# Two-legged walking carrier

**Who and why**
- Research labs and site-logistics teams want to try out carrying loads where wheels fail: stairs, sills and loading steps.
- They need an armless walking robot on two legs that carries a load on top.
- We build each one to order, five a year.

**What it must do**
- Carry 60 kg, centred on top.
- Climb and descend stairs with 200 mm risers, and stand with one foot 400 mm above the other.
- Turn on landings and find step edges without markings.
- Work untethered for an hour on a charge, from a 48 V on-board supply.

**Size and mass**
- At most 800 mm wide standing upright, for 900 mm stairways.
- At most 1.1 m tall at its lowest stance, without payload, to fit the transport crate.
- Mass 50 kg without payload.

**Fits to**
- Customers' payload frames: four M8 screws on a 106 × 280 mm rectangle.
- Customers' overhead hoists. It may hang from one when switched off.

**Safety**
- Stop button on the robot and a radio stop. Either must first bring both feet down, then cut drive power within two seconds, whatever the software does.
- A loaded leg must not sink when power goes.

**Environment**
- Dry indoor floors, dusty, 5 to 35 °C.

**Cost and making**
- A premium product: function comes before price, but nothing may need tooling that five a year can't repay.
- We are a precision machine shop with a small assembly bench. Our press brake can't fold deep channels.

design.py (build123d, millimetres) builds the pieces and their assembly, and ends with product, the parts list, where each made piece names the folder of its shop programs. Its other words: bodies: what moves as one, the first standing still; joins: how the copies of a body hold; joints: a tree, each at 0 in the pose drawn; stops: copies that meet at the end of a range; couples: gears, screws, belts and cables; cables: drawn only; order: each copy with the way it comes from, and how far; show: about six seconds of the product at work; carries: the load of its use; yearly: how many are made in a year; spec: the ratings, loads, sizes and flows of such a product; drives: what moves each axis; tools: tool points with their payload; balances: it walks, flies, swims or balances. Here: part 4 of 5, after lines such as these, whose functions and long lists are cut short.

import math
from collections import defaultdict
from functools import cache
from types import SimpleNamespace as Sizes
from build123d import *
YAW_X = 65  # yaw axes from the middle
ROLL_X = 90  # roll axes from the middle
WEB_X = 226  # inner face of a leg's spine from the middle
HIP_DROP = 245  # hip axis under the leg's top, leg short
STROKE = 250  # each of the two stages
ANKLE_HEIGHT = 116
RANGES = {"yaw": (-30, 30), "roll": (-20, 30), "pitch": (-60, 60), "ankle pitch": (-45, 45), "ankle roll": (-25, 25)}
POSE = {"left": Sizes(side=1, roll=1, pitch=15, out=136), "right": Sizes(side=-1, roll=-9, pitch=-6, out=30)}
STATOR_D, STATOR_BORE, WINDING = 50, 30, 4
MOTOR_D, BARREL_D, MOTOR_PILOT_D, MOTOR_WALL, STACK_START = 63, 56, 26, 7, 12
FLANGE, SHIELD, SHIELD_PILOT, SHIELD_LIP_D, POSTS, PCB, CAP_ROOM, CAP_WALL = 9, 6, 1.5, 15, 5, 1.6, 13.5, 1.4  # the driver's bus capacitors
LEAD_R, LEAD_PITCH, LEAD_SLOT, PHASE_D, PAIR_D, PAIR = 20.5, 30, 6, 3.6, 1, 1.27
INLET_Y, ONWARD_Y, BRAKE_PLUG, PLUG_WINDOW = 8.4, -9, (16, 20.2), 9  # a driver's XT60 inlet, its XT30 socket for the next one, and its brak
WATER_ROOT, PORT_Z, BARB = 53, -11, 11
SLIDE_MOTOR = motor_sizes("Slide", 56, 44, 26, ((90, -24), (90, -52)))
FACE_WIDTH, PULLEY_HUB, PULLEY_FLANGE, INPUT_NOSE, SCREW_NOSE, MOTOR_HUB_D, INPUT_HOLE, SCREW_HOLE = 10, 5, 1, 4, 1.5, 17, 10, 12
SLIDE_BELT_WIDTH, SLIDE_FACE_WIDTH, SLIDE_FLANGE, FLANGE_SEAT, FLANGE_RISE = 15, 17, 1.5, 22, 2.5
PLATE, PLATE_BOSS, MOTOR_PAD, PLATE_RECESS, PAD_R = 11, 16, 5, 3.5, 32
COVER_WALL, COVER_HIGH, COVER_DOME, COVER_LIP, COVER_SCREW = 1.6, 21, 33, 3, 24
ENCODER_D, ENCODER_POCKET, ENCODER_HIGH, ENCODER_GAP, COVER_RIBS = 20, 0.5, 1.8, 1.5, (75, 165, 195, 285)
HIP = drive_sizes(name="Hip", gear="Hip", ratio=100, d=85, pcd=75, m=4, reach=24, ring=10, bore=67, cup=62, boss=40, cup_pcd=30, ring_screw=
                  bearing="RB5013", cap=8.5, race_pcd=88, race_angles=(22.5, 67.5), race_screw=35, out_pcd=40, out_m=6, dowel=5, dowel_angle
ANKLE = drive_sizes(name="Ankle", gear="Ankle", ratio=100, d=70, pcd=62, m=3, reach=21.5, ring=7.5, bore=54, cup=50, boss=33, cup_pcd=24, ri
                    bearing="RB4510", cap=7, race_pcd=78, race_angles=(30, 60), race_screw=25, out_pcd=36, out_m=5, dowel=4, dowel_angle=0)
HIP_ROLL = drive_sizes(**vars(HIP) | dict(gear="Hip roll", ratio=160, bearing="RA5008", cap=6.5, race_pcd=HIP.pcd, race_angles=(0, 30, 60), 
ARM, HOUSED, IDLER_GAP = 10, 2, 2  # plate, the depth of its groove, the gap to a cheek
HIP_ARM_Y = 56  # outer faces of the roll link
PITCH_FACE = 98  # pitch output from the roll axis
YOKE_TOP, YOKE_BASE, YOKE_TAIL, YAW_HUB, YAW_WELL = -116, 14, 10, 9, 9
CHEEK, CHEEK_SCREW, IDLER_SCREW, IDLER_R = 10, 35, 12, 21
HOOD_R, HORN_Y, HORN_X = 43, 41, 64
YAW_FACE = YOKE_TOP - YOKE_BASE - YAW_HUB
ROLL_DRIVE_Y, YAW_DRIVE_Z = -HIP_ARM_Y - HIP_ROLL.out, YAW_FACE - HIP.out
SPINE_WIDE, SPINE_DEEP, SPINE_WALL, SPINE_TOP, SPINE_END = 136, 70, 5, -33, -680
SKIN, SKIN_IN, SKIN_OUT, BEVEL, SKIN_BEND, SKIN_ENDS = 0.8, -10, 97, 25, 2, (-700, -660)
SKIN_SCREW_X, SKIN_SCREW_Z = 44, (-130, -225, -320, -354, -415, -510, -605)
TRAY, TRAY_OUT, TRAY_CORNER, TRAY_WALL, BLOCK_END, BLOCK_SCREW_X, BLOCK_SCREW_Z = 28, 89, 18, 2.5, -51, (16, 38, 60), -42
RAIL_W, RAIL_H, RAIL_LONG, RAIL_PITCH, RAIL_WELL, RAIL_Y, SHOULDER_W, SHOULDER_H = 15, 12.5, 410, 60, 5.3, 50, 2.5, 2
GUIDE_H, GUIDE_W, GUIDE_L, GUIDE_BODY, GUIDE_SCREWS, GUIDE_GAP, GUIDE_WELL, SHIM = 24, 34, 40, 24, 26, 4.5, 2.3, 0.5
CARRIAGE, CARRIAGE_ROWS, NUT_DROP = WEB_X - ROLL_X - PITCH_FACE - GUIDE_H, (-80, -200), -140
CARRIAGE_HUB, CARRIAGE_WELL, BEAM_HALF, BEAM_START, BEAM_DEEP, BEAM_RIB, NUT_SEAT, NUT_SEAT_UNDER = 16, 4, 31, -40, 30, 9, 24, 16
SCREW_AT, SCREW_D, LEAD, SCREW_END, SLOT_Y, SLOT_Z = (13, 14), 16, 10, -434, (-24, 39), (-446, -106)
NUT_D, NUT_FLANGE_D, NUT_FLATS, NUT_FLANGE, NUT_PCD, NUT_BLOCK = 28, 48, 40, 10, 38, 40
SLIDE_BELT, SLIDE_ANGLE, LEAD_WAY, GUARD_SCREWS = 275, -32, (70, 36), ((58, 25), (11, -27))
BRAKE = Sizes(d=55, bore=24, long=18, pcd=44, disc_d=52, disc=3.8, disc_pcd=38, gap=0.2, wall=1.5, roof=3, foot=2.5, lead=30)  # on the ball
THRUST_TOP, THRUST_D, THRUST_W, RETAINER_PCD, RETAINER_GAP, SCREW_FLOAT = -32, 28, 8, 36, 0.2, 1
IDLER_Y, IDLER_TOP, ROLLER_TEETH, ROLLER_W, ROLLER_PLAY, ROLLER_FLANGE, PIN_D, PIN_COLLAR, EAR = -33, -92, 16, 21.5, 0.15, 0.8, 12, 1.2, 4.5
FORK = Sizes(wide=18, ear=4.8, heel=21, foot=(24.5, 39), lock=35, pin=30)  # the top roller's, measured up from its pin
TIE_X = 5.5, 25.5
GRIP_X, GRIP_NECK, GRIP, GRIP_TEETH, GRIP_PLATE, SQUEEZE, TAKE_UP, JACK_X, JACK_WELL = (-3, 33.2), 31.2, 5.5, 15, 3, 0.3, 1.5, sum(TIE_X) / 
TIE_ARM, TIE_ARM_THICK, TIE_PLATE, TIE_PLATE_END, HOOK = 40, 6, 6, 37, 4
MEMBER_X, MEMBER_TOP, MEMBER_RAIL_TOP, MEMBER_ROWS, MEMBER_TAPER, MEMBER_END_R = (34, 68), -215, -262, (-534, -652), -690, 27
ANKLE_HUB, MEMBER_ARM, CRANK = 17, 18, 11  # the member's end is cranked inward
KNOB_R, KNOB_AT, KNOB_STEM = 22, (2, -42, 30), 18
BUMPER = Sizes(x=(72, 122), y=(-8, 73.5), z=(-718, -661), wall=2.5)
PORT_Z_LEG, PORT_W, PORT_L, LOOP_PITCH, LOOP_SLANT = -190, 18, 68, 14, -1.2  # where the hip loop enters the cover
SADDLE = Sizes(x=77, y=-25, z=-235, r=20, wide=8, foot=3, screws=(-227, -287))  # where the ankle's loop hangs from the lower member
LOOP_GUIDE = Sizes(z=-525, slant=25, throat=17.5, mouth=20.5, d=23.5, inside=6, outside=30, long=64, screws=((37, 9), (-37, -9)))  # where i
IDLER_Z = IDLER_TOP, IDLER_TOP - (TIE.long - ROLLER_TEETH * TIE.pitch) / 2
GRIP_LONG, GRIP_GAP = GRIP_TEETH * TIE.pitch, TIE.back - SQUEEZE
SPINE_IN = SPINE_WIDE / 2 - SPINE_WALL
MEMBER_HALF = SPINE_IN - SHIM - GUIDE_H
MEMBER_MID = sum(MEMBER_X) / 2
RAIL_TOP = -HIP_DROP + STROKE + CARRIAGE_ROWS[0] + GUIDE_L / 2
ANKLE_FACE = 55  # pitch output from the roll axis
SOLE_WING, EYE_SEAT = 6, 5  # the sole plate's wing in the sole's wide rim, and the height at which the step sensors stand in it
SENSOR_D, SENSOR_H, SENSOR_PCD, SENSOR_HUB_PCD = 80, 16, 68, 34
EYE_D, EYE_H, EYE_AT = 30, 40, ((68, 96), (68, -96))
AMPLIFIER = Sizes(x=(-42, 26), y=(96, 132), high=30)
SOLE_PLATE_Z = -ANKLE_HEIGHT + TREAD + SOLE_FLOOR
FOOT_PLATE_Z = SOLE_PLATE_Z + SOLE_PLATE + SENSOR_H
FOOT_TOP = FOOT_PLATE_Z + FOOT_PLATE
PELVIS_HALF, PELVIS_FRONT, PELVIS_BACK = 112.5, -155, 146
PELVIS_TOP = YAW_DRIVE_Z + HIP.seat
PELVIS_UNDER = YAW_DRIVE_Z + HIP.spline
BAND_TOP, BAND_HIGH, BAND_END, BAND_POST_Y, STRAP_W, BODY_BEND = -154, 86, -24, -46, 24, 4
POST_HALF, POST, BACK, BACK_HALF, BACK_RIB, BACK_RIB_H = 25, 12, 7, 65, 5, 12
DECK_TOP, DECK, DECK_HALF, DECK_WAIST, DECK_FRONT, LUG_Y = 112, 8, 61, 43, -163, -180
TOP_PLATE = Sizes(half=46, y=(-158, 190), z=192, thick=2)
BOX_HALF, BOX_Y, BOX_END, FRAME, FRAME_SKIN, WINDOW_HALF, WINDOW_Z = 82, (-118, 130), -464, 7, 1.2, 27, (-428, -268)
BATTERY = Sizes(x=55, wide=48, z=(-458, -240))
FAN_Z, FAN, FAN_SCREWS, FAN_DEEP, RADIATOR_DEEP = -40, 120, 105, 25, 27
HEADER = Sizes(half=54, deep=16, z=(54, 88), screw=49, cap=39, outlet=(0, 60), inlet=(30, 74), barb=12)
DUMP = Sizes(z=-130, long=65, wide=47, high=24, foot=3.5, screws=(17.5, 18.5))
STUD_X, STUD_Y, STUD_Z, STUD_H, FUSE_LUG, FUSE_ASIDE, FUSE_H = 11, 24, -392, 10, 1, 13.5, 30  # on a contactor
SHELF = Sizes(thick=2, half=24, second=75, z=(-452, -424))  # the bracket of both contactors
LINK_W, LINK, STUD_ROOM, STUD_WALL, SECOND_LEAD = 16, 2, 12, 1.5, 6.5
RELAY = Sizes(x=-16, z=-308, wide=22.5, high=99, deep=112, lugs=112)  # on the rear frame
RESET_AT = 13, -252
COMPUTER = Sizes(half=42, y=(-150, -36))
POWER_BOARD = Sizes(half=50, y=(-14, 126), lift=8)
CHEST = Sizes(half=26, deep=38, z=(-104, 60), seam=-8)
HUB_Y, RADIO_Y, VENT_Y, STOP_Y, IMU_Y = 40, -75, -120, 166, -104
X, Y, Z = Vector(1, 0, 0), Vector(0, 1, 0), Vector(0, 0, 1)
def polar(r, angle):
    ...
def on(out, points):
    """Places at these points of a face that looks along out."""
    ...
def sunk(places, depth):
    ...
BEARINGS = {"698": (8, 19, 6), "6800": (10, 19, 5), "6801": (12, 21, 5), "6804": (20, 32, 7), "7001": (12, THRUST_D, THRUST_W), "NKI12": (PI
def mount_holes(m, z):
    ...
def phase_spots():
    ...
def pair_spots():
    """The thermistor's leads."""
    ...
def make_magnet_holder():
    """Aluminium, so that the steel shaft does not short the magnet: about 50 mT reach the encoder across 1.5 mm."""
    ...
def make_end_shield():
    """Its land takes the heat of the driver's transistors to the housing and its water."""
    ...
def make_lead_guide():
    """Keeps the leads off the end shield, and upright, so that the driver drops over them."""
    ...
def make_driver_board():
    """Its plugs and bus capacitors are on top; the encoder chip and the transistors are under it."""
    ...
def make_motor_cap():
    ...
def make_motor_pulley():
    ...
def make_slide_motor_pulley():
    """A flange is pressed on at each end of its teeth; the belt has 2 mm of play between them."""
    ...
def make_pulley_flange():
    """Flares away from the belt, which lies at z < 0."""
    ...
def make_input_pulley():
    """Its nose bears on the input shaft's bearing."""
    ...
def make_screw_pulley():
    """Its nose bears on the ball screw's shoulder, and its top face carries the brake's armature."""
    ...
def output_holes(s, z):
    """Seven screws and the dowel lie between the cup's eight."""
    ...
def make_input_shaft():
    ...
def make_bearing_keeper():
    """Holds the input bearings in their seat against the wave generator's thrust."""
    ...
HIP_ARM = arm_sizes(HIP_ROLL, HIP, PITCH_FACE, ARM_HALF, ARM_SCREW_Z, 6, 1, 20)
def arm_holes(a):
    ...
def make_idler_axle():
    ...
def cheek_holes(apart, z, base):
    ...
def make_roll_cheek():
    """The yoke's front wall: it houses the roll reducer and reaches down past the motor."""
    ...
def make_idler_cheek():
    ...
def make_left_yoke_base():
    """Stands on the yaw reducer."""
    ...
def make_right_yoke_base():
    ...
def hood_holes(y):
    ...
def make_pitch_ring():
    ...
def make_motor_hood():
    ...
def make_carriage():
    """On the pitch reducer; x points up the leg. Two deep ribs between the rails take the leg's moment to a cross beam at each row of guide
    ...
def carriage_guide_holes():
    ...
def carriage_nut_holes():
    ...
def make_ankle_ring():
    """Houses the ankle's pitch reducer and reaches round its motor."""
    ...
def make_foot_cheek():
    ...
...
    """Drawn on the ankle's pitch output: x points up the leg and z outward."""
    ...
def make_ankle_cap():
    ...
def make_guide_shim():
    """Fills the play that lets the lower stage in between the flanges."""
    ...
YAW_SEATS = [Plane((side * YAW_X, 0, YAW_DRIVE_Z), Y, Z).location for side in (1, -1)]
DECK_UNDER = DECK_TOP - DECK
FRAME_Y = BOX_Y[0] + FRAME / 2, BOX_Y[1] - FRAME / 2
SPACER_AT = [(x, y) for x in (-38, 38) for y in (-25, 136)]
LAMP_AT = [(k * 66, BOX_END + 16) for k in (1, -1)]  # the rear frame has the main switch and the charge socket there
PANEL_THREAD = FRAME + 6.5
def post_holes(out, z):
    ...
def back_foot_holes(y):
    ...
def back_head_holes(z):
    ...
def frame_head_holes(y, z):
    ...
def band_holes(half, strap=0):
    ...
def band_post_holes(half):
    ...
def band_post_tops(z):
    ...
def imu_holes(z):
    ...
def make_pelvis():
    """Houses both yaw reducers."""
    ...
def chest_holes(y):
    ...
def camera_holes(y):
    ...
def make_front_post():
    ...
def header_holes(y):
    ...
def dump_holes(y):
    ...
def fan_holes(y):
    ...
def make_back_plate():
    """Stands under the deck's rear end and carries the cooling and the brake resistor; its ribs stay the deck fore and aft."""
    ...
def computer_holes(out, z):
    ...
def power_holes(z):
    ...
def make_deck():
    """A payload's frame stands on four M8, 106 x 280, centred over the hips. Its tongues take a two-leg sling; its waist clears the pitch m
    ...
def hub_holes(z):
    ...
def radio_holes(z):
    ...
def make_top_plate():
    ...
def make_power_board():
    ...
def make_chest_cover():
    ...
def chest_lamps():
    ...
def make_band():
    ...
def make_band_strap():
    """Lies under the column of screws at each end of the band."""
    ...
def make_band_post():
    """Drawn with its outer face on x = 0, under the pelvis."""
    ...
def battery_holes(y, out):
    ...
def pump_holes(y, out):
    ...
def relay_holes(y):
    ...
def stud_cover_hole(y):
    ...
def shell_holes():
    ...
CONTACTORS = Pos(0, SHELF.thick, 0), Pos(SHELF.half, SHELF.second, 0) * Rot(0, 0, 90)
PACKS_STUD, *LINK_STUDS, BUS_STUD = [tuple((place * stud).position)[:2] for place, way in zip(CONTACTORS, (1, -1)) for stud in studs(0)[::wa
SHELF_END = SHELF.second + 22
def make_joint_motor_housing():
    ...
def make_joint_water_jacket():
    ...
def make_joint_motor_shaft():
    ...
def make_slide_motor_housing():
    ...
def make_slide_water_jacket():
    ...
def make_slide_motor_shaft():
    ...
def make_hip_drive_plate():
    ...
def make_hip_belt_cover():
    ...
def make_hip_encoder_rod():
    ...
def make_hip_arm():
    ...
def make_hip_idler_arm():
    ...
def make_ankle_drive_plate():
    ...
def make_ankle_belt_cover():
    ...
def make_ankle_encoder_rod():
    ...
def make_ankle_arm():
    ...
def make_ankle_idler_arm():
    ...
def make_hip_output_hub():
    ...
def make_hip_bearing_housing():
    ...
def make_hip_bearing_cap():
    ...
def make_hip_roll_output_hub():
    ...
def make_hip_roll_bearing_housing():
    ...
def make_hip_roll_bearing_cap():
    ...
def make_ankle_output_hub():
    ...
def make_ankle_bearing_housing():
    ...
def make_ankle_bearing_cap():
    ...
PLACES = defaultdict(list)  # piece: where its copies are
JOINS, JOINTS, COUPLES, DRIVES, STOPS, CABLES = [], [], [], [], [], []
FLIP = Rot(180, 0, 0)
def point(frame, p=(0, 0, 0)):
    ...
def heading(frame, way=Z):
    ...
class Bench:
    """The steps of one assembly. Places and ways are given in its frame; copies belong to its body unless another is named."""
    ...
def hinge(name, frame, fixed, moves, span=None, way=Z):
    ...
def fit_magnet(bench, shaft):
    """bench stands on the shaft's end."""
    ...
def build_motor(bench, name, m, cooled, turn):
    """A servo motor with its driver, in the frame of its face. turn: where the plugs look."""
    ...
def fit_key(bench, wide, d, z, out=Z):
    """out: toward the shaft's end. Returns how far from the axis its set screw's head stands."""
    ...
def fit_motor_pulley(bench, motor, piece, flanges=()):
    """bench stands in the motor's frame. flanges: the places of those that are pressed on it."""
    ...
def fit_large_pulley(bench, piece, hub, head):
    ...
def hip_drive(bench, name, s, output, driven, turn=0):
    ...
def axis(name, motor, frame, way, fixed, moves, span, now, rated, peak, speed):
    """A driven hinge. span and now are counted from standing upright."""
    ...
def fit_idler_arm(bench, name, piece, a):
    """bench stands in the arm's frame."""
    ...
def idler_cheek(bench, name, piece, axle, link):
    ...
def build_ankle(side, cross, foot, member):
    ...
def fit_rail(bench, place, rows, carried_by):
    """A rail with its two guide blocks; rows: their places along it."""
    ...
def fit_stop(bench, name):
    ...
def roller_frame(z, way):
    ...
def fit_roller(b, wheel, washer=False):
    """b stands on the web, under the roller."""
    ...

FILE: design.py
def build_leg(side, frame, out, rear):
    """The housing with both slides; out: how far each stage is run out."""
    housing, carriage, member, spin = f"{side} housing", f"{side} carriage", f"{side} lower member", f"{side} ball screw"
    leg, hip_z = Bench(f"{side} leg", frame, housing), out - HIP_DROP
    leg.put("Spine")
    stops = []
    for way in (1, -1):
        blocks = fit_rail(leg, Plane((0, way * RAIL_Y, RAIL_TOP), Y, Z).location, [hip_z + z - RAIL_TOP for z in CARRIAGE_ROWS], carriage)
        stops = list(zip(blocks, [fit_stop(leg.at(place), f"{side} stop {way} {k}") for k, place in enumerate(stop_seats(way))]))
    g, nut_z = leg.aside(f"{side} screw and belt", Pos(*SCREW_AT, 0), carriage), hip_z + NUT_DROP
    screw, nut = g.copy("Ball screw", body=spin), g.copy("Ball nut", Pos(0, 0, nut_z - NUT_BLOCK / 2))
    g.step([screw, nut], Z, 30)
    foot = g.bearing("6800", Pos(0, 0, SCREW_END - BEARINGS["6800"][2]), -Z, 10, spin, housing)
    g.put("Nut block", Z, 30 - nut_z, Pos(0, 0, nut_z))
    g.screws(5, 20, nut_holes(nut_z - NUT_BLOCK / 2 - NUT_FLANGE))
    # Both clamps are closed on the endless belt on the bench, and the top roller is pinned in its fork. The bottom roller goes into the loop once it lies in the spine.
    bench = g.at(Pos(-SCREW_AT[0], -SCREW_AT[1], 0))
    coupling = bench.put("Coupling belt", -Y, 10, Plane((TIE_X[0], IDLER_Y, IDLER_Z[0]), -Z, X).location, housing)
    grip_at, tie_at = bench.at(Pos(0, 0, nut_z)), Pos(0, 0, MEMBER_TOP - TIE_ARM / 2 - out)
    grip = grip_at.copy("Belt grip")
    g.steps.append({"put": [grip], "path": [heading(frame, -10 * Y), heading(frame, 40 * X)]})
    grip_at.screws(3, 16, grip_holes(STRANDS[0] - GRIP))
    g.steps.append({"put": [grip_at.copy("Grip plate")], "path": [heading(frame, Y), heading(frame, 40 * X)]})
    grip_at.screws(4, 10, grip_plate_holes(STRANDS[0] + GRIP_GAP + GRIP_PLATE), "button")
    tie = bench.at(tie_at, member)
    tie_block = tie.copy("Belt block")
    g.steps.append({"put": [tie_block], "path": [heading(frame, 4 * Y), heading(frame, 40 * X)]})
    tie.put("Belt plate", -Y, 10)
    tie.screws(4, 12, tie_plate_holes(STRANDS[1] - GRIP_GAP - TIE_PLATE), "sunk")
    upper = bench.at(roller_frame(IDLER_Z[0], 1), housing)
    rollers = [fit_roller(upper, f"{side} top roller", washer=True)]
    fork = upper.put("Tension bracket", X, 40)
    pin = upper.put(f"Dowel {PIN_D}x{FORK.pin}", Z, 35, Pos(0, 0, (ROLLER_W + EAR - FORK.ear - FORK.pin) / 2))
    # The thrust pair is pressed into the bare top block by its outer rings. A sleeve on its inner rings then presses it onto the screw, whose free end stands on the anvil.
    t = leg.aside(f"{side} top block")
    block = t.put("Top block")
    thrust = [t.bearing("7001", Pos(*SCREW_AT, THRUST_TOP - k * THRUST_W), Z, 75, inner=spin) for k in (2, 1)]
    bush = t.put("Lead bush", Z, 40, Pos(*LEAD_WAY, SPINE_TOP - 1.5))
    face = t.at(Pos(*SLIDE_MOTOR_AT, SPINE_TOP) * Rot(0, 0, 60))
    motor = build_motor(face, f"{side} slide", SLIDE_MOTOR, -45, 0)
    face.take(motor.group, -Z, 50)
    face.screws(4, 12, mount_holes(SLIDE_MOTOR, MOTOR_PAD))
    small = fit_motor_pulley(face, motor, "Slide motor pulley", (Pos(0, 0, PULLEY_HUB + SLIDE_FLANGE) * FLIP, Pos(0, 0, PULLEY_HUB + SLIDE_FLANGE + SLIDE_FACE_WIDTH)))
    g.take(t, Z, 170)
    g.put("Lock nut", Z, 55, Pos(0, 0, THRUST_TOP), spin)
    bench.put("Screw steady", -Z, 15, body=housing)
    # The whole drive goes in between the spine's flanges 1 mm high, and is set down on the spine's end.
    leg.steps += [{"group": g.name, "steps": g.steps}, {"put": ["@" + g.name], "path": [heading(frame, Z), heading(frame, 110 * X)]}]
    leg.screws(4, 12, block_web_holes(0))
    leg.screws(4, 12, steady_holes(SPINE_WALL + 7))
    leg.screws(4, 12, tension_holes(), "button")
    under = leg.at(roller_frame(IDLER_Z[1], -1))
    under.put("Roller pin", Z, 35)
    rollers.append(fit_roller(under, f"{side} bottom roller"))
    under.put("Roller bracket", Z, 30)
    under.screws(4, 25, on(Z, [(x, y, 20) for x, y in BRIDGE_SCREWS]))
    leg.screws(4, 25, sunk(jack_hole(-TRAY), JACK_WELL))
    head = leg.at(Pos(*SCREW_AT, 0))
    head.put("Bearing retainer", Z, 55, Pos(0, 0, RETAINER_GAP - TRAY))
    leg.screws(3, 8, retainer_holes(RETAINER_GAP + 3 - TRAY), "sunk")
    large = fit_large_pulley(head.at(Pos(0, 0, SLIDE_TEETH_Z), spin), "Screw pulley", SLIDE_FACE_WIDTH, fit_key(head.at(Pos(), spin), 3, SCREW_NOSE_D, SCREW_KEY_Z))
    band = head.lay("Slide belt", Pos(0, 0, SLIDE_TEETH_Z + (SLIDE_FACE_WIDTH - SLIDE_BELT_WIDTH) / 2) * Rot(0, 0, SLIDE_ANGLE))
    armature = head.at(Pos(0, 0, ARMATURE_Z), spin)
    armature.put("Brake disc", Z, 25)
    armature.screws(3, 8, armature_holes(BRAKE.disc - 1), "sunk")
    leg.put("Belt guard", Z, 50)
    leg.screws(3, 10, guard_holes(5 - TRAY))
    fit_magnet(head.at(Pos(0, 0, SCREW_TOP), spin), screw)
    d = leg.aside(f"{side} brake")
    mount, cup = d.put("Brake mount"), d.at(Pos(*SCREW_AT, 0))
    encoder = cup.put("Joint encoder", -Z, 25, Pos(0, 0, SCREW_ENCODER_Z) * FLIP)
    cup.put("Brake body", -Z, 22, Pos(0, 0, ARMATURE_Z + BRAKE.disc + BRAKE.gap))
    cup.screws(3, 8, brake_holes(BRAKE.long + BRAKE.roof), "sunk")
    if rear < 0:
        k = d.aside("knob", Pos(*KNOB_AT[:2], BRAKE.foot))
        knob = k.put("Knob")
        JOINS.append([k.put("Insert M3", -Z, 8, FLIP), knob, "press"])
        d.take(k, Z, 30)
        d.screws(3, 6, on(-Z, [(*KNOB_AT[:2], 0)]), "button")
    leg.take(d, Z, 25)
    leg.screws(3, 8, mount_feet(BRAKE.foot), "sunk")
    m = leg.aside(f"{side} lower stage", Pos(0, 0, -out), member)
    m.put("Lower member", place=MEMBER_FRAME)
    for way in (1, -1):
        fit_rail(m, Plane((MEMBER_MID, way * MEMBER_HALF, MEMBER_RAIL_TOP), way * X, Z).location, [z + out - MEMBER_RAIL_TOP for z in MEMBER_ROWS], housing)
    m.put("Cable saddle", X, 10)
    m.screws(3, 8, saddle_holes(MEMBER_X[1] + SADDLE.foot))
    leg.take(m, X, 110)
    leg.at(tie_at, member).screws(4, 12, tie_holes(-MEMBER_HALF - TIE_ARM_THICK))  # through a window of the flange
    leg.step([leg.copy("Guide shim", Plane((MEMBER_MID, way * (SPINE_IN - SHIM), z), X, way * Y).location) for way in (1, -1) for z in MEMBER_ROWS], X, 40)
    leg.screws(4, 10, sunk(lower_guide_holes(), GUIDE_WELL), "button")
    c = leg.aside(f"{side} leg cover")
    c.put("Left leg cover" if rear > 0 else "Right leg cover")
    c.at(bevel_place(rear, PORT_Z_LEG)).lay("Loop grommet")
    w = c.aside(f"{side} loop guide", LOOP_PLACE)
    guide = w.put("Loop guide")
    JOINS.extend([w.put("Insert M3", -Z, 8, place), guide, "press"] for place in loop_guide_holes(0))
    c.at(LOOP_PLACE).take(w, Z, 20)
    c.at(LOOP_PLACE).screws(3, 6, loop_guide_holes(-SKIN), "button")
    leg.take(c, X, 115)
    leg.screws(3, 6, skin_holes(SPINE_WIDE / 2 + SKIN), "button")
    leg.screws(4, 12, block_holes(SPINE_WIDE / 2 + SKIN), "button")
    leg.put("Leg bumper", Y, 20)
    leg.screws(4, 10, bumper_holes(BUMPER.y[1]), "button")
    JOINS.extend([[foot[0], screw, "press"], [pin, fork, "press"], [encoder, mount, "glue"], [bush, block, "glue"]] + [j for i, o in thrust for j in ([i, screw, "press"], [o, block, "press"])])
    slide, lower, span = f"{side} slide", f"{side} lower slide", [-out, STROKE - out]
    JOINTS.append({"name": slide, "type": "slide", "on": carriage, "moves": housing, "at": point(frame, (-RAIL_H, 0, nut_z)), "axis": heading(frame, -Z), "range": span})
    JOINTS.append({"name": lower, "type": "slide", "on": housing, "moves": member, "at": point(frame, (MEMBER_MID, 0, sum(MEMBER_ROWS) / 2)), "axis": heading(frame, -Z), "range": span})
    hinge(spin, head.frame, housing, spin)
    STOPS.extend({"joint": slide, "at": end, "between": list(pair)} for end, pair in zip(span[::-1], stops))
    COUPLES.append({"follows": spin, "drive": slide, "ratio": -360 / LEAD, "between": [screw, nut], "unit": True})
    COUPLES.append({"follows": motor.spin, "drive": spin, "between": [small, large], "belt": band})
    # The carriage holds one strand of the coupling belt and the lower member the other, so both stages travel alike.
    COUPLES.extend({"follows": wheel, "drive": slide, "between": [roller, grip], "belt": coupling} for wheel, roller in rollers)
    COUPLES.append({"follows": lower, "drive": rollers[0][0], "between": [tie_block, rollers[0][1]], "belt": coupling})
    # The foot moves twice as far and fast as this stage, with half its force: 500 mm, 0.8 m/s, 1.3 kN rated (2.7 Nm, 27 A) and 2.2 kN at the driver's 45 A.
    # One foot with the payload asks 2060 N of this stage, 3.3 Nm on the screw; the brake there holds 4.5 Nm, 2830 N, with or without the belt.
    # The belt has 10 teeth in mesh on the motor, and pulls 106 N then, 154 N at the rated torque and 257 N at the peak.
    DRIVES.append({"joint": slide, "by": motor.by, "rated": 2600, "peak": 4400, "speed": 400, "brake": True})
    return leg, motor


def limb_frames(hips, pose):
    turn = Rot(0, 0, 90 - 90 * pose.side)
    upright = hips * Pos(pose.side * ROLL_X, 0, 0)
    rolled = upright * Rot(0, -pose.side * pose.roll, 0)
    carriage = rolled * Rot(-pose.pitch, 0, 0) * turn
    housing = carriage * Pos(WEB_X - ROLL_X, 0, HIP_DROP - pose.out)
    member = housing * Pos(0, 0, -pose.out)
    ankle = Pos((member * MEMBER_FRAME * Pos(0, 0, -ANKLE_FACE)).position)
    cross = ankle * Rot(0, -pose.side * pose.roll, 0) * turn
    return Sizes(upright=upright, rolled=rolled, ring=rolled * turn, carriage=carriage, housing=housing, member=member, cross=cross, foot=ankle * turn)

def build_limb(robot, side, pose):
    f, way = limb_frames(robot.frame, pose), pose.side
    yoke, link, carriage = f"{side} yoke", f"{side} roll link", f"{side} carriage"
    base_at = Pos(way * YAW_X, 0, YAW_FACE)
    f.yaw = hip_drive(robot.at(YAW_SEATS[way < 0]), f"{side} hip yaw", HIP, robot.frame * base_at, yoke)
    base = robot.at(base_at, yoke)
    base.put(f"{side.title()} yoke base", Z, 10)
    base.screws(6, 25, output_holes(HIP, YAW_HUB + YOKE_BASE - YAW_WELL))
    front_at, rear_at = Plane((0, -HIP_ARM_Y, 0), way * X, Y).location, Plane((0, HIP_ARM_Y, 0), way * X, -Y).location
    r = Bench(f"{side} roll drive", f.upright * Plane((0, ROLL_DRIVE_Y, 0), -Z, Y).location, yoke)
    r.put("Roll cheek")
    f.roll = hip_drive(r, f"{side} hip roll", HIP_ROLL, f.rolled * front_at, link, turn=240 if way > 0 else 120)
    front = Bench(r.name, f.rolled * front_at, link, r.steps)
    front.put("Hip arm", Z, 10)
    front.screws(6, 16, output_holes(HIP_ROLL, 5))
    robot.take(r, -Y, 60)
    Bench("", r.frame, yoke, robot.steps).screws(6, 25, cheek_holes(CHEEK_SCREW, HIP.spline, YOKE_BASE))
    pitch_at = Plane((PITCH_FACE, 0, 0), Z, X).location
    p = Bench(f"{side} limb", f.ring * pitch_at * Pos(0, 0, -HIP.out), link)
    p.put("Pitch ring")
    f.pitch = hip_drive(p, f"{side} hip pitch", HIP, f.carriage * pitch_at, carriage)
    p.put("Motor hood", Z, 70)
    p.screws(3, 8, hood_holes(HOOD_R), "button")
    c = Bench(p.name, f.carriage * pitch_at, carriage, p.steps)
    c.put("Carriage", Z, 10)
    c.screws(6, 20, sunk(output_holes(HIP, CARRIAGE_HUB), 7))
    leg, f.slide = build_leg(side, f.housing, pose.out, way)
    c.take(leg, Z, 30)
    c.screws(4, 16, sunk(carriage_guide_holes(), CARRIAGE_WELL))
    c.screws(4, 16, carriage_nut_holes())
    ankle, f.ankle_pitch, f.ankle_roll = build_ankle(side, f.cross, f.foot, f.member)
    end = Bench(p.name, f.member * MEMBER_FRAME, f"{side} lower member", p.steps)
    end.steps += [{"group": ankle.name, "steps": ankle.steps}, {"put": ["@" + ankle.name], "path": [heading(end.frame, -10 * Z), heading(end.frame, -150 * X)]}]
    end.screws(5, 30, output_holes(ANKLE, ANKLE_HUB + MEMBER_ARM - 15))
    end.put("Ankle cap", Z, 10, Pos(0, 0, ANKLE_HUB + MEMBER_ARM))
    end.screws(3, 8, on(Z, [(0, 0, ANKLE_HUB + MEMBER_ARM + 3)]), "button")
    robot.take(p, Y, 380)
    Bench("", f.rolled * front_at, link, robot.steps).screws(6, HIP_ARM.length, sunk(arm_holes(HIP_ARM), HIP_ARM.well))
    axle = fit_idler_arm(Bench("", f.rolled * rear_at, link, robot.steps), f"{side} hip idler arm", "Hip idler arm", HIP_ARM)
    rear = Bench("", f.upright * Plane((0, HIP_ARM_Y + IDLER_GAP, 0), -Z, -Y).location, yoke, robot.steps)
    rear.take(idler_cheek(rear, f"{side} idler cheek", "Idler cheek", axle, link), -Z, 12)
    rear.screws(5, 16, cheek_holes(IDLER_SCREW, -CHEEK, YOKE_TAIL))
    # Yaw counts toe-out, roll outward, pitch forward; the ankle's angles undo the hip's.
    # Roll: 0.7 Nm x 320 x 0.65 = 146 Nm, and its set bears 140 on average. Steps stay under the sets' repeated limits (roll 229, pitch 204, ankles 107 Nm);
    # the peaks above those are for stumbles, inside the momentary limits (408 and 191 Nm).
    axis(f"{side} hip yaw", f.yaw, robot.frame * base_at, way * Z, "body", yoke, RANGES["yaw"], 0, 60, 80, 230)
    axis(f"{side} hip roll", f.roll, f.upright, -way * Y, yoke, link, RANGES["roll"], pose.roll, 140, 250, 175)
    axis(f"{side} hip pitch", f.pitch, f.rolled * Pos(way * PITCH_FACE, 0, 0), -X, link, carriage, RANGES["pitch"], pose.pitch, 87, 200, 285)
    axis(f"{side} ankle pitch", f.ankle_pitch, f.cross * Pos(ANKLE_FACE, 0, 0), way * X, f"{side} lower member", f"{side} ankle link", RANGES["ankle pitch"], pose.pitch, 52, 140, 285)
    axis(f"{side} ankle roll", f.ankle_roll, f.foot, Y, f"{side} ankle link", f"{side} foot", RANGES["ankle roll"], pose.roll, 52, 90, 285)
    return f


def build_upper_body(robot):
    post = robot.aside("chest")
    post.put("Front post")
    post.put("Depth camera", -Y, 10)
    post.screws(3, 12, sunk(camera_holes(PELVIS_FRONT + POST), 4))
    c = post.aside("chest cover")
    cover = c.put("Chest cover")
    for place in chest_holes(PELVIS_FRONT):
        JOINS.append([c.put("Insert M3", Y, 8, place), cover, "press"])  # knurled, and pressed in hot
    for place in sunk(chest_lamps(), 3):
        JOINS.append([c.put("Green lamp", Y, 12, place), cover, "glue"])
    post.take(c, -Y, 35)
    post.screws(3, 12, sunk(chest_holes(PELVIS_FRONT + POST), 4))
    robot.take(post, -Y, 30)
    robot.screws(5, 25, post_holes(-Z, PELVIS_UNDER))
    back = robot.aside("back")
    back.put("Back plate")
    back.put("Fan", -Y, 10)
    back.put("Radiator", -Y, 10)
    back.screws(4, 40, fan_holes(PELVIS_BACK + BACK), "sunk")
    back.put("Header tank", Y, 20)
    back.screws(4, 12, header_holes(PELVIS_BACK))
    back.put("Brake resistor", Y, 10)
    back.screws(4, 10, dump_holes(PELVIS_BACK + BACK + DUMP.foot), "button")
    robot.take(back, Y, 70)
    robot.screws(5, 16, back_foot_holes(PELVIS_BACK + BACK))
    deck, t = robot.aside("deck"), TOP_PLATE
    deck.put("Deck")
    for x, y in SPACER_AT:
        deck.put("Spacer M4x80", Z, 10, Pos(x, y, DECK_TOP))
    deck.screws(4, 16, on(-Z, [(x, y, DECK_UNDER) for x, y in SPACER_AT]))
    for place in power_holes(DECK_TOP):
        deck.put("Board sleeve", Z, 10, place)
    deck.put("Power board", Z, 80, Pos(0, 0, DECK_TOP + POWER_BOARD.lift))
    deck.screws(3, 16, power_holes(DECK_TOP + POWER_BOARD.lift + PCB))
    robot.take(deck, Z, 20)
    robot.screws(5, 12, sunk(post_holes(Z, DECK_TOP), 5.2))
    robot.put("Computer", Z, 85, Pos(0, 0, DECK_TOP))
    robot.screws(4, 16, computer_holes(-Z, DECK_UNDER))
    robot.screws(4, 16, back_head_holes(DECK_TOP))
    top = robot.aside("top", Pos(0, 0, t.z))
    top.put("Top plate")
    for piece, holes in (("Bus hub", hub_holes(0)), ("Radio", radio_holes(0))):
        top.put(piece, Z, 10, Pos(0, 0, t.thick))
        top.screws(3, 6, holes, "button")
    top.put("Stop button", Z, 40, Pos(0, STOP_Y, t.thick))
    top.put("Stop button nut", -Z, 35, Pos(0, STOP_Y, -6))
    robot.take(top, Z, 40)
    robot.screws(4, 10, computer_holes(Z, t.z + t.thick) + on(Z, [(x, y, t.z + t.thick) for x, y in SPACER_AT]), "button")


BOX_FACES = Pos(0, BOX_Y[0], 0), Pos(0, BOX_Y[1], 0) * Rot(0, 0, 180)


def hang_rear_frame(robot):
    """The drives' rail passes two contactors in series, which the safety relay holds and watches."""
    back = robot.aside("rear frame", BOX_FACES[1])
    back.put("Rear frame")
    inside, (first, second) = back.at(Pos(0, FRAME, 0)), CONTACTORS
    c = inside.aside("contactors")
    c.put("Contactor bracket")
    c.put("Contactor", -X, 10, second)
    c.at(second).screws(4, 10, pump_holes(-SHELF.thick, -Y), "button")
    inside.take(c, Y, 10)
    inside.put("Contactor", Z, 70, first)
    back.screws(4, 16, pump_holes(0, -Y), "sunk")
    inside.put("Logic fuse", Z, 12, Pos(*PACKS_STUD, STUD_Z))
    inside.put("Link bar", Z, 12, Pos(0, 0, STUD_Z))
    inside.step([inside.copy("Stud nut", Pos(*stud, STUD_Z + under)) for stud, under in zip((PACKS_STUD, *LINK_STUDS, BUS_STUD), (FUSE_LUG, LINK, LINK, 0))], Z, 12)
    g = inside.aside("stud cover")
    cover = g.put("Stud cover")
    JOINS.append([g.put("Insert M3", -Y, 8, stud_cover_hole(0)[0]), cover, "press"])
    inside.take(g, Z, 35)
    back.screws(3, 12, stud_cover_hole(0))
    inside.put("Safety relay", Y, 10)
    inside.screws(4, 8, relay_holes(2), "button")
    button = on(-Y, [(RESET_AT[0], 0, RESET_AT[1])])[0]
    back.put("Reset button", -Y, 25, button)
    back.put("Panel nut", Y, 15, button * Pos(0, 0, -FRAME - 6))
    robot.take(back, Y, 140)
    robot.screws(4, 20, sunk(frame_head_holes(FRAME_Y[1], PELVIS_TOP), 4.5))


def hang_front_frame(robot):
    front = robot.at(BOX_FACES[0])
    front.put("Box frame", -Z, 10)
    robot.screws(4, 20, sunk(frame_head_holes(FRAME_Y[0], PELVIS_TOP), 4.5))
    for way in (1, -1):
        robot.put("Band post", -Z, 10, Pos(way * PELVIS_HALF, BAND_POST_Y, PELVIS_UNDER) * Rot(0, 0, 90 - 90 * way))
    robot.screws(4, 20, sunk(band_post_tops(PELVIS_TOP), 4.5))
    front.step([front.copy(piece, Pos(0, FRAME, 0)) for piece in ("Pump", "Tank")], -Z, 210)
    front.screws(4, 16, pump_holes(0, -Y), "sunk")
    robot.put("Inertial unit", Z, 10, Pos(0, 0, PELVIS_TOP))
    robot.screws(3, 8, imu_holes(PELVIS_TOP + 3))


def fill_box(robot):
    for face, pieces in zip(BOX_FACES, (("Red lamp", "Red lamp"), ("Main switch", "Charge socket"))):
        for piece, place in zip(pieces, on(-Y, [(x, 0, z) for x, z in LAMP_AT])):
            robot.at(face).put(piece, -Y, 25, place)
            nut = robot.at(face).copy("Panel nut", place * Pos(0, 0, -FRAME - 6))
            robot.steps.append({"put": [nut], "path": [heading(face, 15 * Y), (0, 0, -40)]})
    for way in (1, -1):
        name = robot.copy("Battery", Pos(way * BATTERY.x, sum(BOX_Y) / 2, 0))
        robot.steps.append({"put": [name], "path": [(0, 0, -4), (way * 53, 0, 0), (0, 260, 0)]})
    for place in BOX_FACES:
        robot.at(place).screws(4, 16, battery_holes(0, -Y), "sunk")
    for place in (Pos(), Pos(0, sum(BOX_Y), 0) * Rot(0, 0, 180)):
        robot.put("Box shell", Y, 260, place)
    robot.screws(3, 6, shell_holes(), "button")
    robot.put("Band", -Y, 140)
    for way in (1, -1):
        robot.put("Band strap", way * X, 5, Plane((way * (PELVIS_HALF + SKIN), BAND_POST_Y, 0), way * Y, way * X).location)
    robot.screws(4, 8, band_holes(PELVIS_HALF + SKIN, SKIN) + band_post_holes(PELVIS_HALF + 2 * SKIN), "button")


HIP_HEIGHT = ANKLE_HEIGHT - limb_frames(Pos(), POSE["left"]).foot.position.Z
ROBOT = Bench("robot", Pos(0, 0, HIP_HEIGHT), "body")
ROBOT.put("Pelvis")
hang_front_frame(ROBOT)
LIMBS = {side: build_limb(ROBOT, side, pose) for side, pose in POSE.items()}
hang_rear_frame(ROBOT)
build_upper_body(ROBOT)
fill_box(ROBOT)


# ================================================================ cables and hoses
# Each line is drawn to its socket. The plugs, and the ties that hold the lines to the links and take the pull off the plugs, are not drawn
RED, DARK, SLEEVE, HOSE = "#b01828 rubber", "black rubber", "#b9b7a8 plastic", "#1c1c22 rubber"
SOCKET_X, SOCKET_Z = 26, 4.8  # a driver's two power sockets
OUTLET_Y, OUTLET_Z = (104, 86, 68, 50), DECK_TOP + POWER_BOARD.lift + PCB + 4  # the power board's, for roll with yaw, the ankles, slide and pitch
FRONT_PLUGS = {"computer": -29, "radio": -16, "pump": -4, "contactor": 8, "lamps": 20, "halt": 29}
REAR_PLUGS = {"resistor": -28, "stop": -12, "fan": 12, "brakes": 28}
TERMINAL_X, TERMINAL_Y, PLUG_IN, RELAY_PLUG = 8, 77, 6, (0, 109)
ENCODER_LEAD = 1.5
HIP_LOOP_SAG = 405  # under the leg's top, leg short; slack for yaw, roll, pitch and slide at their ends together
XH_PITCH = 2.5  # JST XH; the brakes' two cores take the outer ways of three


def stations(body, frame, mirror=(1, 1, 1)):
    """Gives a link's stations: a point, and at a socket or barb the way that it looks."""
    image = lambda v: [a * b for a, b in zip(v, mirror)]
    return lambda x, y, z, way=None: (body, Vector(point(frame, image((x, y, z)))), way and Vector(heading(frame, image(way))).normalized())


def cable(d, finish, *route):
    through = []
    for k, (body, spot, way) in enumerate(route):
        if not way:
            way = ((spot - route[k - 1][1]).normalized() + (route[k + 1][1] - spot).normalized()).normalized()
        through.append([body, tuple(spot), tuple(-way if k == len(route) - 1 else way)])
    CABLES.append({"d": d, "finish": finish, "through": through})


def sleeve(d, finish, start, stop):
    """Over a stretch of the last cable."""
    CABLES.append({"d": d, "finish": finish, "through": CABLES[-1]["through"][start:stop]})


def socket(motor, which):
    y, z = {"in": (INLET_Y, SOCKET_Z + 1), "on": (ONWARD_Y, SOCKET_Z), "encoder": (0, -1)}[which]
    return stations(motor.body, motor.plug)(SOCKET_X, y, z, X)


def barb(motor, k):
    return stations(motor.body, motor.barbs[k])(0, 0, BARB, Z)


def board_plug(name, aside=0):
    b, front = POWER_BOARD, name in FRONT_PLUGS
    return stations("body", ROBOT.frame)((FRONT_PLUGS | REAR_PLUGS)[name] + aside, b.y[0] + PLUG_IN if front else b.y[1] - PLUG_IN, OUTLET_Z, Z)


def wire_motor(motor):
    """Three phases of 2.5 mm2 and the thermistor's pair, from their pads through the lead guide."""
    at, m = stations(motor.body, motor.plug), motor.m
    winding = m.board + STACK_START + m.stack + WINDING
    for d, spots in ((PHASE_D, phase_spots()), (PAIR_D, pair_spots())):
        for x, y in spots:
            cable(d, DARK, at(x, y, 0, -Z), at(x, y, winding, Z))


def wire_encoder(motor, side, *outside):
    """Bonded along the belt cover's dome and roof, over the belt and up the flank to its hole, then on to the driver."""
    s = motor.s
    dome = stations(motor.body, motor.drive * Pos(0, 0, s.face), (1, side, 1))
    eaves, hole, roof = s.d / 2 - 5, s.offset - COVER_SCREW - 8, COVER_WALL - COVER_HIGH + ENCODER_LEAD / 2
    cable(ENCODER_LEAD, RED, dome(7, 0, s.shelf - s.face + ENCODER_POCKET, (2, 0, 1)), dome(eaves - 8, 0, roof - 3), dome(eaves, 1, roof, (4, 1, 0)),
          dome(hole, PAD_R - 18, roof, Y), dome(hole, PAD_R - 10, roof, Y), dome(hole, PAD_R - 4, -11, Z), dome(hole, PAD_R + 2, -3, Y), *outside, socket(motor, "encoder"))


def wire_limb(side, way, out):
    f, mirror = LIMBS[side], (way, 1, 1)
    body, yoke, link = stations("body", ROBOT.frame, mirror), stations(f"{side} yoke", ROBOT.frame, mirror), stations(f"{side} roll link", f.rolled, mirror)
    housing, rear = stations(f"{side} housing", f.housing), stations(f"{side} housing", f.housing, (1, way, 1))
    member, cross, foot = stations(f"{side} lower member", f.member), stations(f"{side} ankle link", f.cross), stations(f"{side} foot", f.foot)
    inner, outer = way > 0, way < 0
    outlets = [body(POWER_BOARD.half, y, OUTLET_Z, X) for y in OUTLET_Y]

    def hip_loop(k):
        """Four lines hang side by side behind the leg, up to the port in its cover."""
        sag = out / 2 - HIP_LOOP_SAG + 9 * k
        return [rear(-24, 86 + 7 * k, sag + 45), rear(48, 92 + 7 * k, sag), rear(104, 80 + 5 * k, (sag + PORT_Z_LEG) / 2 - 10 + 6 * k),
                rear(SKIN_OUT - BEVEL / 2, SPINE_WIDE / 2 + SKIN - BEVEL / 2, PORT_Z_LEG + loop_rise(k), (-1, -1, -LOOP_SLANT))]

    for motor in (f.yaw, f.roll, f.pitch, f.slide, f.ankle_pitch, f.ankle_roll):
        wire_motor(motor)
    wire_encoder(f.yaw, way, body(19, 54, -192), body(19, 58, -160), body(28, 102, -146), body(52, 120, -143))
    wire_encoder(f.roll, way, yoke(45, -108, -47), yoke(40, -80, -50), yoke(48, -61, -57))
    wire_encoder(f.pitch, -way, link(52, 50, 50), link(84, 50, 66), link(92, 36, 112), link(98, 10, 128))
    wire_encoder(f.ankle_pitch, -1, cross(11, -42, 44), cross(38, -46, 46), cross(56, -51, 38))
    wire_encoder(f.ankle_roll, 1, foot(-54, 92, -24), foot(-58, 62, -22), foot(-61, 46, -12))
    (sx, sy), (bx, by), (lx, ly) = SCREW_AT, polar(BRAKE.pcd / 2, BRAKE.lead), LEAD_WAY
    cable(1.5, RED, housing(sx + 7, sy, SCREW_ENCODER_Z, Z), housing(sx + 15, sy + 1, 31), housing(56, 26, 18), housing(lx, ly - 1.8, -12, -Z), housing(lx, ly - 1.8, SPINE_TOP - 4, -Z), housing(79, 28, -100), socket(f.slide, "encoder"))
    cable(3, DARK, housing(sx + bx, sy + by, BRAKE.long, Z), housing(sx + bx + 12, sy + by + 4, 33), housing(62, 35, 20), housing(lx, ly + 1, -12, -Z), housing(lx, ly + 1, SPINE_TOP - 4, -Z),
          housing(89, 24, -105), housing(92, 8, -143), stations(f.slide.body, f.slide.plug)(*BRAKE_PLUG, PCB + CAP_ROOM, Z))
    # Each trunk's data pair leaves it just behind the plug and runs up to the hub.
    for k, y in enumerate(OUTLET_Y):
        x, row = (24, 8)[k % 2], HUB_Y + (20, -20)[k // 2]
        cable(3, RED, body(x, row, TOP_PLATE.z + 23, Z), body(x + 2 * k, row / 2 + 44, 236 + 4 * k), body(22 - 5 * k, HUB_Y + 54, TOP_PLATE.z, -Z), body(46, y, 158), body(POWER_BOARD.half + 10, y, OUTLET_Z + 1, Z))
    cable(6, RED, outlets[0], body(80, 108, 101), body(84, 100, -20), yoke(90, 63, -66, -Y), yoke(48, 4, -66), yoke(38, -34, -58), socket(f.roll, "in"))
    cable(6, RED, socket(f.roll, "on"), yoke(38, -34, -58 + 14 * way), yoke(48, 4, -84), yoke(90, 63, -92, Y), body(80, 124, -94), body(76, 140, -118), socket(f.yaw, "in"))
    cable(6, RED, outlets[3], body(88, 62, 146), link(52, 52, 174), link(96, 16, 156), socket(f.pitch, "in"))
    if way > 0:
        within = [housing(72, 44, -178), housing(78, 14, -170), housing(88, 10, -220)], [housing(80, 40, -166)], [housing(67, 52, -160), housing(49, 48, -122)], [housing(70, 52, -146), housing(55, 56, -90)]
        hanging = [member(122, -78, -550), cross(124, -64, 128)]
    else:
        within = [housing(76, -30, -194), housing(88, 10, -216)], [housing(60, -12, -186), housing(74, 18, -196), housing(82, 40, -172)], [housing(62, -20, -166), housing(48, 36, -156), housing(46, 48, -124)], [housing(66, -24, -157), housing(62, 40, -150), housing(54, 56, -90)]
        hanging = [member(88, -86, -596), cross(92, -96, 116)]
    cable(8, RED if way > 0 else DARK, outlets[2], body(92, 72, 110), body(128, 80, 20), *hip_loop(1), *within[1], socket(f.slide, "in"))
    # The ankles' trunk is tied to the spine's flange and hangs from there in a U, which rolls as the saddle on the lower member travels.
    # From the saddle it runs down inside the cover, in its sleeve, and slides out through the loop guide.
    s, reach, guide = SADDLE, SADDLE.r + 4, stations(f"{side} housing", f.housing * LOOP_PLACE * LOOP_AXIS)
    down, up, fold = SPINE_IN - 9, s.y + reach, s.z - (STROKE + out) / 2 - 8
    cable(8, DARK, outlets[1], body(92, 88, 108), body(128, 92, 14), *hip_loop(0), *within[0], housing(SPINE_DEEP + 5, down, SKIN_SCREW_Z[2], -Z), housing(SPINE_DEEP + 7, down, fold, -Z),
          housing(s.x - 3, (down + up) / 2, fold - (down - up) / 2, -Y), housing(s.x, up, fold, Z), member(s.x, up, s.z, Z), member(s.x, s.y, s.z + reach, -Y), member(s.x, s.y - reach, s.z, -Z),
          member(s.x, s.y - reach, s.z - 8, -Z), housing(s.x, s.y - reach, s.z - STROKE - 9, (1, -1, -16)), guide(0, 0, 0, Z), guide(0, 0, LOOP_GUIDE.outside, Z),
          *hanging, cross(69, -42, 64), socket(f.ankle_pitch, "in"))
    sleeve(16, SLEEVE, -8, -2)
    cable(6, DARK, socket(f.ankle_pitch, "on"), cross(47, -34, 54), cross(-1, -14, 62), foot(-74, -27, 19), foot(-64, 3, -31), socket(f.ankle_roll, "in"))
    cable(4, DARK, socket(f.ankle_roll, "on"), foot(-66, 54, -40), foot(-62, 100, -60), foot(AMPLIFIER.x[0], 114, FOOT_TOP + 14, -X))
    amplifier = lambda y, z: foot(AMPLIFIER.x[1], y, FOOT_TOP + z, X)
    cable(3, DARK, amplifier(104, 8), foot(46, 88, -68), foot(49, 56, -80), foot(42, 38, -89), foot(*polar(SENSOR_D / 2, 40), FOOT_PLATE_Z - SENSOR_H / 2, (*polar(1, 40), 0)))
    eyes = [foot(x, y, SOLE_PLATE_Z + EYE_SEAT + EYE_H + 10, Z) for x, y in EYE_AT]
    cable(3, DARK, amplifier(124, 20), foot(54, 114, -34), eyes[0])
    cable(3, DARK, amplifier(114, 12), foot(48, 97, -68), foot(58, 49, -80), foot(50, -60, -85), foot(48, -112, -78), foot(58, -122, -46), eyes[1])
    # Coolant: pump, left slide, pitch, roll and yaw, the right ones the other way round, radiator, header tank, tank.
    cable(6, HOSE, barb(f.yaw, outer), body(134, 70, -166), body(124, 24, -142), yoke(140, -52, -143), yoke(162, -88, -106), barb(f.roll, outer))
    cable(6, HOSE, barb(f.roll, inner), yoke(19, -84, -60), yoke(28, -66, 10), link(-20, -66, 66), link(40, -70, 82), barb(f.pitch, inner))
    cable(6, HOSE, barb(f.pitch, outer), link(62, 73, 56), *hip_loop(2), *within[2], barb(f.slide, 1))
    if way > 0:
        source = [body(0, BOX_Y[0] + FRAME + 68, -368, Y), body(9, -6, -331), body(10, 12, -170), body(12, 30, 30), body(60, 78, 74)]
    else:
        source = [body(44, PELVIS_BACK - FAN_DEEP - RADIATOR_DEEP / 2, FAN_Z + FAN / 2 + 28, Z), body(73, 108, 78)]
    cable(6, HOSE, *source, body(121, 100, 34), *hip_loop(3), *within[3], barb(f.slide, 0))


def wire_body():
    body, rear = stations("body", ROBOT.frame), stations("body", ROBOT.frame * BOX_FACES[1] * Pos(0, FRAME, 0))
    stud_top, back, (px, py) = STUD_Z + STUD_H, PELVIS_BACK + BACK, PACKS_STUD
    relay = lambda y, way: rear(RELAY.x, y, RELAY.z + way * RELAY.high / 2, way * Z)
    tank = lambda x, z: body(x, back - HEADER.barb, z, -Y)
    under_board, inside, case_back = DECK_TOP + POWER_BOARD.lift, BATTERY.x - BATTERY.wide / 2, COMPUTER.y[1]
    cable(6, HOSE, barb(LIMBS["left"].yaw, 1), barb(LIMBS["right"].yaw, 0))
    cable(6, HOSE, body(44, PELVIS_BACK - FAN_DEEP - RADIATOR_DEEP / 2, FAN_Z + FAN / 2 + 28, Z), tank(*HEADER.inlet))
    cable(6, HOSE, tank(*HEADER.outlet), body(0, 90, HEADER.outlet[1], -Y), body(-3, 30, 26), body(-2, -1, -117), body(-4, -44, -200), body(0, BOX_Y[0] + FRAME + 42, -260, Z))
    for way, finish in ((1, DARK), (-1, RED)):
        end = body(way * (DUMP.long / 2 + 8), back + DUMP.high / 2, DUMP.z, way * X)
        cable(3, finish, end, body(way * 57, back + 7, DUMP.z + 26, Z), body(way * 57, back + 5, 4, Z), body(way * 32, back, 29), body(way * 14 - 16, 132, 54), body(way * 2 - 16, 125, 106), body(way * 2 - 22, 138, 146), board_plug("resistor", 2 * way))
        cable(2, RED, board_plug("brakes", way * XH_PITCH), body(20 + 16 * way, 106, 160), body(way * 48, 78, 156), body(way * (POWER_BOARD.half + 14), OUTLET_Y[2], OUTLET_Z + 2, Z))
    cable(2, RED, board_plug("halt"), body(28, -18, 150), body(28, case_back, 156, Y))
    cable(6, RED, rear(inside, py, stud_top + 24, -X), rear(px, py, stud_top + 4, -Z), rear(px, py, stud_top, Z))
    cable(6, RED, body(inside, 8, -362, -X), body(-8, 20, -354), body(-14, 60, -346), rear(px, py + SECOND_LEAD, stud_top + 6, -Z), rear(px, py + SECOND_LEAD, stud_top - 2, Z))
    cable(6, DARK, body(inside, 28, -252, -X), body(-4, 36, -224), body(-8, 52, -120), body(-11, 66, 60), body(-TERMINAL_X, TERMINAL_Y - 4, under_board, -Z))
    cable(6, DARK, body(-inside, 64, -290, X), body(-9, 66, -260, Z), body(-10, 66, -120), body(-12, 80, 60), body(-TERMINAL_X, TERMINAL_Y + 4, under_board, -Z))
    cable(8, RED, rear(*BUS_STUD, stud_top, Z), body(-1, 52, -260), body(6, 62, -120), body(11, 76, 60), body(TERMINAL_X, TERMINAL_Y, under_board, -Z))
    # Both coils and the main switch share a cable to the board; the mirror contacts, in series, and the reset button go to the safety relay.
    cable(4, DARK, rear(0, SHELF_END, -424, Y), body(-1, 2, -390), body(2, 0, -170), body(-9, -29, 84), body(-14, -25, 150), board_plug("contactor"))
    cable(2, DARK, rear(-22, 34, -410, -X), rear(-29, 41, -410, Y), rear(-29, 62, -410, Y), rear(-22, 69, -410, -X))
    cable(2, DARK, rear(-22, 18, -404, -X), rear(-29, 18, -397, Z), rear(-26, 22, -378), relay(28, -1))
    cable(2, DARK, rear(RESET_AT[0], PANEL_THREAD + 6 - FRAME, RESET_AT[1], Y), rear(6, 28, -246), rear(-10, 33, -245), relay(34, 1))
    cable(5, DARK, relay(52, 1), body(13, 72, -190), body(20, 80, -100), body(20, 86, 40), body(10, 114, 90), body(5, 124, 110), body(3, 141, 140, Z), body(1, 125, 157, -Y), body(*RELAY_PLUG, 141, -Z), body(*RELAY_PLUG, OUTLET_Z, Z))
    switch, charge = (lambda up, way=way: body(way * (LAMP_AT[0][0] - 4.5), BOX_Y[1] - PANEL_THREAD - 3.5, LAMP_AT[0][1] + up, -way * X) for way in (-1, 1))
    cable(2, RED, switch(2), body(-38, 112, -445), body(-28.5, 111, -434, Z), body(-26, 111, -362, Z), body(-18.5, 111, -354.5, X), rear(px, py - FUSE_ASIDE, STUD_Z + FUSE_H, Z))
    cable(2, RED, switch(-2), body(-38, 115, -449), body(-28.5, 116, -438, Z), body(-28.5, 116, -420, Z), body(-22, 116, -413, -X))
    cable(3, RED, charge(2), body(44, 113, BATTERY.z[0] + 26, -Z))
    cable(3, RED, charge(-2), body(38, 115, -450), body(26.5, 101, -450, -Y), body(26.5, 32, -450, -Y), body(12, 17, -448), body(-inside, 14, -444, X))
    cable(3, DARK, body(-12, BOX_Y[0] + FRAME + 56, -400, Y), body(-12, -30, -370), body(-9, -24, -170), body(1, -24, 88), body(11, -29, 142), board_plug("pump"))
    cable(3, DARK, body(20, PELVIS_BACK - 12, FAN_Z + FAN / 2, Z), body(15, 126, 104), body(18, 140, 150), board_plug("fan"))
    cable(4, RED, body(0, STOP_Y, TOP_PLATE.z + TOP_PLATE.thick - 34, -Z), body(-4, 159, 146), body(-11, 128, 140), board_plug("stop"))
    cable(4, RED, body(-30, case_back, 160, Y), body(-30, -14, 150), board_plug("computer"))
    cable(4, DARK, body(6, case_back, 168, Y), body(6, -17, 191), body(6, -13, 196), body(6, HUB_Y - 42, 203, -Y))
    cable(3, RED, body(-16, RADIO_Y + 26, 204, Y), body(-18, -22, 206), body(-18, -13, 190), board_plug("radio"))
    cable(3, RED, body(16, RADIO_Y + 26, 204, Y), body(18, -22, 206), body(18, -14, 186), body(18, case_back, 174, Y))
    cable(3, DARK, body(0, IMU_Y + 32, PELVIS_TOP + 8, Y), body(0, -52, -130), body(0, -62, 40), body(0, -70, DECK_TOP, -Z))
    cable(4, DARK, body(0, PELVIS_FRONT - 14, 4, Z), body(0, -152, 26), body(0, -112, 50), body(0, -104, DECK_TOP, -Z))
    for way in (1, -1):
        side, bundle = stations("body", ROBOT.frame, (way, 1, 1)), stations("body", ROBOT.frame * Pos(FRONT_PLUGS["lamps"], 0, 0), (way, 1, 1))
        for finish, up, green, red in ((RED, 1.3, 0, -2), (DARK, -1.3, 2, 2)):  # the pins of the lamps' plug are 2 apart
            cable(1.5, finish, side(12, PELVIS_FRONT - CHEST.deep + 9, 22 + up, Y), side(6, -160, 29 + up), side(5, -136, 34 + up), side(5, -112, 72 + up), bundle(4, -40 - up, 80), bundle(4, -26 - up, 104), bundle(4, -23 - up, 134), board_plug("lamps", green))
            cable(1.5, finish, side(LAMP_AT[0][0], BOX_Y[0] + PANEL_THREAD, LAMP_AT[0][1] + up, Y), side(60, -99, -448 + up), side(33, -102, -446 + up), side(27.5, -100 + up, -430), side(27.5, -90 + up, -350), side(27, -70 + up, -260), side(8, -40 + up, -169),
                  bundle(1, -26 + up, 80), bundle(1, -24 + up, 130), board_plug("lamps", red))


for side, pose in POSE.items():
    wire_limb(side, pose.side, pose.out)
wire_body()


if __name__ == "__main__":
    assembly = Compound(children=[
        *[place * make_joint_motor_housing() for place in PLACES["Joint motor housing"]],  # Joint motor housing
        *[place * make_joint_water_jacket() for place in PLACES["Joint water jacket"]],  # Joint water jacket
        *[place * make_joint_motor_shaft() for place in PLACES["Joint motor shaft"]],  # Joint motor shaft
        *[place * make_slide_motor_housing() for place in PLACES["Slide motor housing"]],  # Slide motor housing
        *[place * make_slide_water_jacket() for place in PLACES["Slide water jacket"]],  # Slide water jacket
        *[place * make_slide_motor_shaft() for place in PLACES["Slide motor shaft"]],  # Slide motor shaft
        *[place * make_end_shield() for place in PLACES["End shield"]],  # End shield
        *[place * make_lead_guide() for place in PLACES["Lead guide"]],  # Lead guide
        *[place * make_magnet_holder() for place in PLACES["Magnet holder"]],  # Magnet holder
        *[place * make_driver_board() for place in PLACES["Driver board"]],  # Driver board
        *[place * make_motor_cap() for place in PLACES["Motor cap"]],  # Motor cap
        *[place * make_motor_pulley() for place in PLACES["Motor pulley"]],  # Motor pulley
        *[place * make_slide_motor_pulley() for place in PLACES["Slide motor pulley"]],  # Slide motor pulley
        *[place * make_pulley_flange() for place in PLACES["Pulley flange"]],  # Pulley flange

        *[place * make_input_pulley() for place in PLACES["Input pulley"]],  # Input pulley
        *[place * make_screw_pulley() for place in PLACES["Screw pulley"]],  # Screw pulley
        *[place * make_input_shaft() for place in PLACES["Input shaft"]],  # Input shaft
        *[place * make_hip_output_hub() for place in PLACES["Hip output hub"]],  # Hip output hub
        *[place * make_hip_bearing_housing() for place in PLACES["Hip bearing housing"]],  # Hip bearing housing
        *[place * make_hip_bearing_cap() for place in PLACES["Hip bearing cap"]],  # Hip bearing cap
        *[place * make_hip_roll_output_hub() for place in PLACES["Hip roll output hub"]],  # Hip roll output hub
        *[place * make_hip_roll_bearing_housing() for place in PLACES["Hip roll bearing housing"]],  # Hip roll bearing housing
        *[place * make_hip_roll_bearing_cap() for place in PLACES["Hip roll bearing cap"]],  # Hip roll bearing cap
        *[place * make_ankle_output_hub() for place in PLACES["Ankle output hub"]],  # Ankle output hub
        *[place * make_ankle_bearing_housing() for place in PLACES["Ankle bearing housing"]],  # Ankle bearing housing
        *[place * make_ankle_bearing_cap() for place in PLACES["Ankle bearing cap"]],  # Ankle bearing cap
        *[place * make_hip_drive_plate() for place in PLACES["Hip drive plate"]],  # Hip drive plate
        *[place * make_hip_belt_cover() for place in PLACES["Hip belt cover"]],  # Hip belt cover
        *[place * make_hip_encoder_rod() for place in PLACES["Hip encoder rod"]],  # Hip encoder rod
        *[place * make_hip_arm() for place in PLACES["Hip arm"]],  # Hip arm
        *[place * make_hip_idler_arm() for place in PLACES["Hip idler arm"]],  # Hip idler arm
        *[place * make_ankle_drive_plate() for place in PLACES["Ankle drive plate"]],  # Ankle drive plate
        *[place * make_ankle_belt_cover() for place in PLACES["Ankle belt cover"]],  # Ankle belt cover
        *[place * make_ankle_encoder_rod() for place in PLACES["Ankle encoder rod"]],  # Ankle encoder rod
        *[place * make_ankle_arm() for place in PLACES["Ankle arm"]],  # Ankle arm
        *[place * make_ankle_idler_arm() for place in PLACES["Ankle idler arm"]],  # Ankle idler arm
        *[place * make_idler_axle() for place in PLACES["Idler axle"]],  # Idler axle
        *[place * make_roll_cheek() for place in PLACES["Roll cheek"]],  # Roll cheek
        *[place * make_idler_cheek() for place in PLACES["Idler cheek"]],  # Idler cheek
        *[place * make_left_yoke_base() for place in PLACES["Left yoke base"]],  # Left yoke base
        *[place * make_right_yoke_base() for place in PLACES["Right yoke base"]],  # Right yoke base
        *[place * make_pitch_ring() for place in PLACES["Pitch ring"]],  # Pitch ring
        *[place * make_motor_hood() for place in PLACES["Motor hood"]],  # Motor hood
        *[place * make_carriage() for place in PLACES["Carriage"]],  # Carriage
        *[place * make_spine() for place in PLACES["Spine"]],  # Spine
        *[place * make_top_block() for place in PLACES["Top block"]],  # Top block
        *[place * make_brake_mount() for place in PLACES["Brake mount"]],  # Brake mount
        *[place * make_knob() for place in PLACES["Knob"]],  # Knob
        *[place * make_nut_block() for place in PLACES["Nut block"]],  # Nut block
        *[place * make_belt_grip() for place in PLACES["Belt grip"]],  # Belt grip
        *[place * make_grip_plate() for place in PLACES["Grip plate"]],  # Grip plate
        *[place * make_belt_block() for place in PLACES["Belt block"]],  # Belt block
        *[place * make_belt_plate() for place in PLACES["Belt plate"]],  # Belt plate
        *[place * make_roller() for place in PLACES["Belt roller"]],  # Belt roller
        *[place * make_roller_pin() for place in PLACES["Roller pin"]],  # Roller pin
        *[place * make_roller_bracket() for place in PLACES["Roller bracket"]],  # Roller bracket
        *[place * make_tension_bracket() for place in PLACES["Tension bracket"]],  # Tension bracket
        *[place * make_bearing_keeper() for place in PLACES["Bearing keeper"]],  # Bearing keeper
        *[place * make_guide_shim() for place in PLACES["Guide shim"]],  # Guide shim
        *[place * make_belt_guard() for place in PLACES["Belt guard"]],  # Belt guard
        *[place * make_ankle_cap() for place in PLACES["Ankle cap"]],  # Ankle cap
        *[place * make_screw_steady() for place in PLACES["Screw steady"]],  # Screw steady
        *[place * make_stop_block() for place in PLACES["Stop block"]],  # Stop block
        *[place * make_lower_member() for place in PLACES["Lower member"]],  # Lower member
        *[place * make_cable_saddle() for place in PLACES["Cable saddle"]],  # Cable saddle
        *[place * make_loop_guide() for place in PLACES["Loop guide"]],  # Loop guide
        *[place * make_ankle_ring() for place in PLACES["Ankle ring"]],  # Ankle ring
        *[place * make_foot_cheek() for place in PLACES["Foot cheek"]],  # Foot cheek
        *[place * make_heel_cheek() for place in PLACES["Heel cheek"]],  # Heel cheek
        *[place * make_foot_plate() for place in PLACES["Foot plate"]],  # Foot plate
        *[place * make_sole_plate() for place in PLACES["Sole plate"]],  # Sole plate
        *[place * make_sole() for place in PLACES["Sole"]],  # Sole
        *[place * make_tread() for place in PLACES["Tread"]],  # Tread
        *[place * make_pelvis() for place in PLACES["Pelvis"]],  # Pelvis
        *[place * make_front_post() for place in PLACES["Front post"]],  # Front post
        *[place * make_back_plate() for place in PLACES["Back plate"]],  # Back plate
        *[place * make_deck() for place in PLACES["Deck"]],  # Deck
        *[place * make_top_plate() for place in PLACES["Top plate"]],  # Top plate
        *[place * make_power_board() for place in PLACES["Power board"]],  # Power board
        *[place * make_chest_cover() for place in PLACES["Chest cover"]],  # Chest cover
        *[place * make_band() for place in PLACES["Band"]],  # Band
        *[place * make_band_strap() for place in PLACES["Band strap"]],  # Band strap
        *[place * make_band_post() for place in PLACES["Band post"]],  # Band post
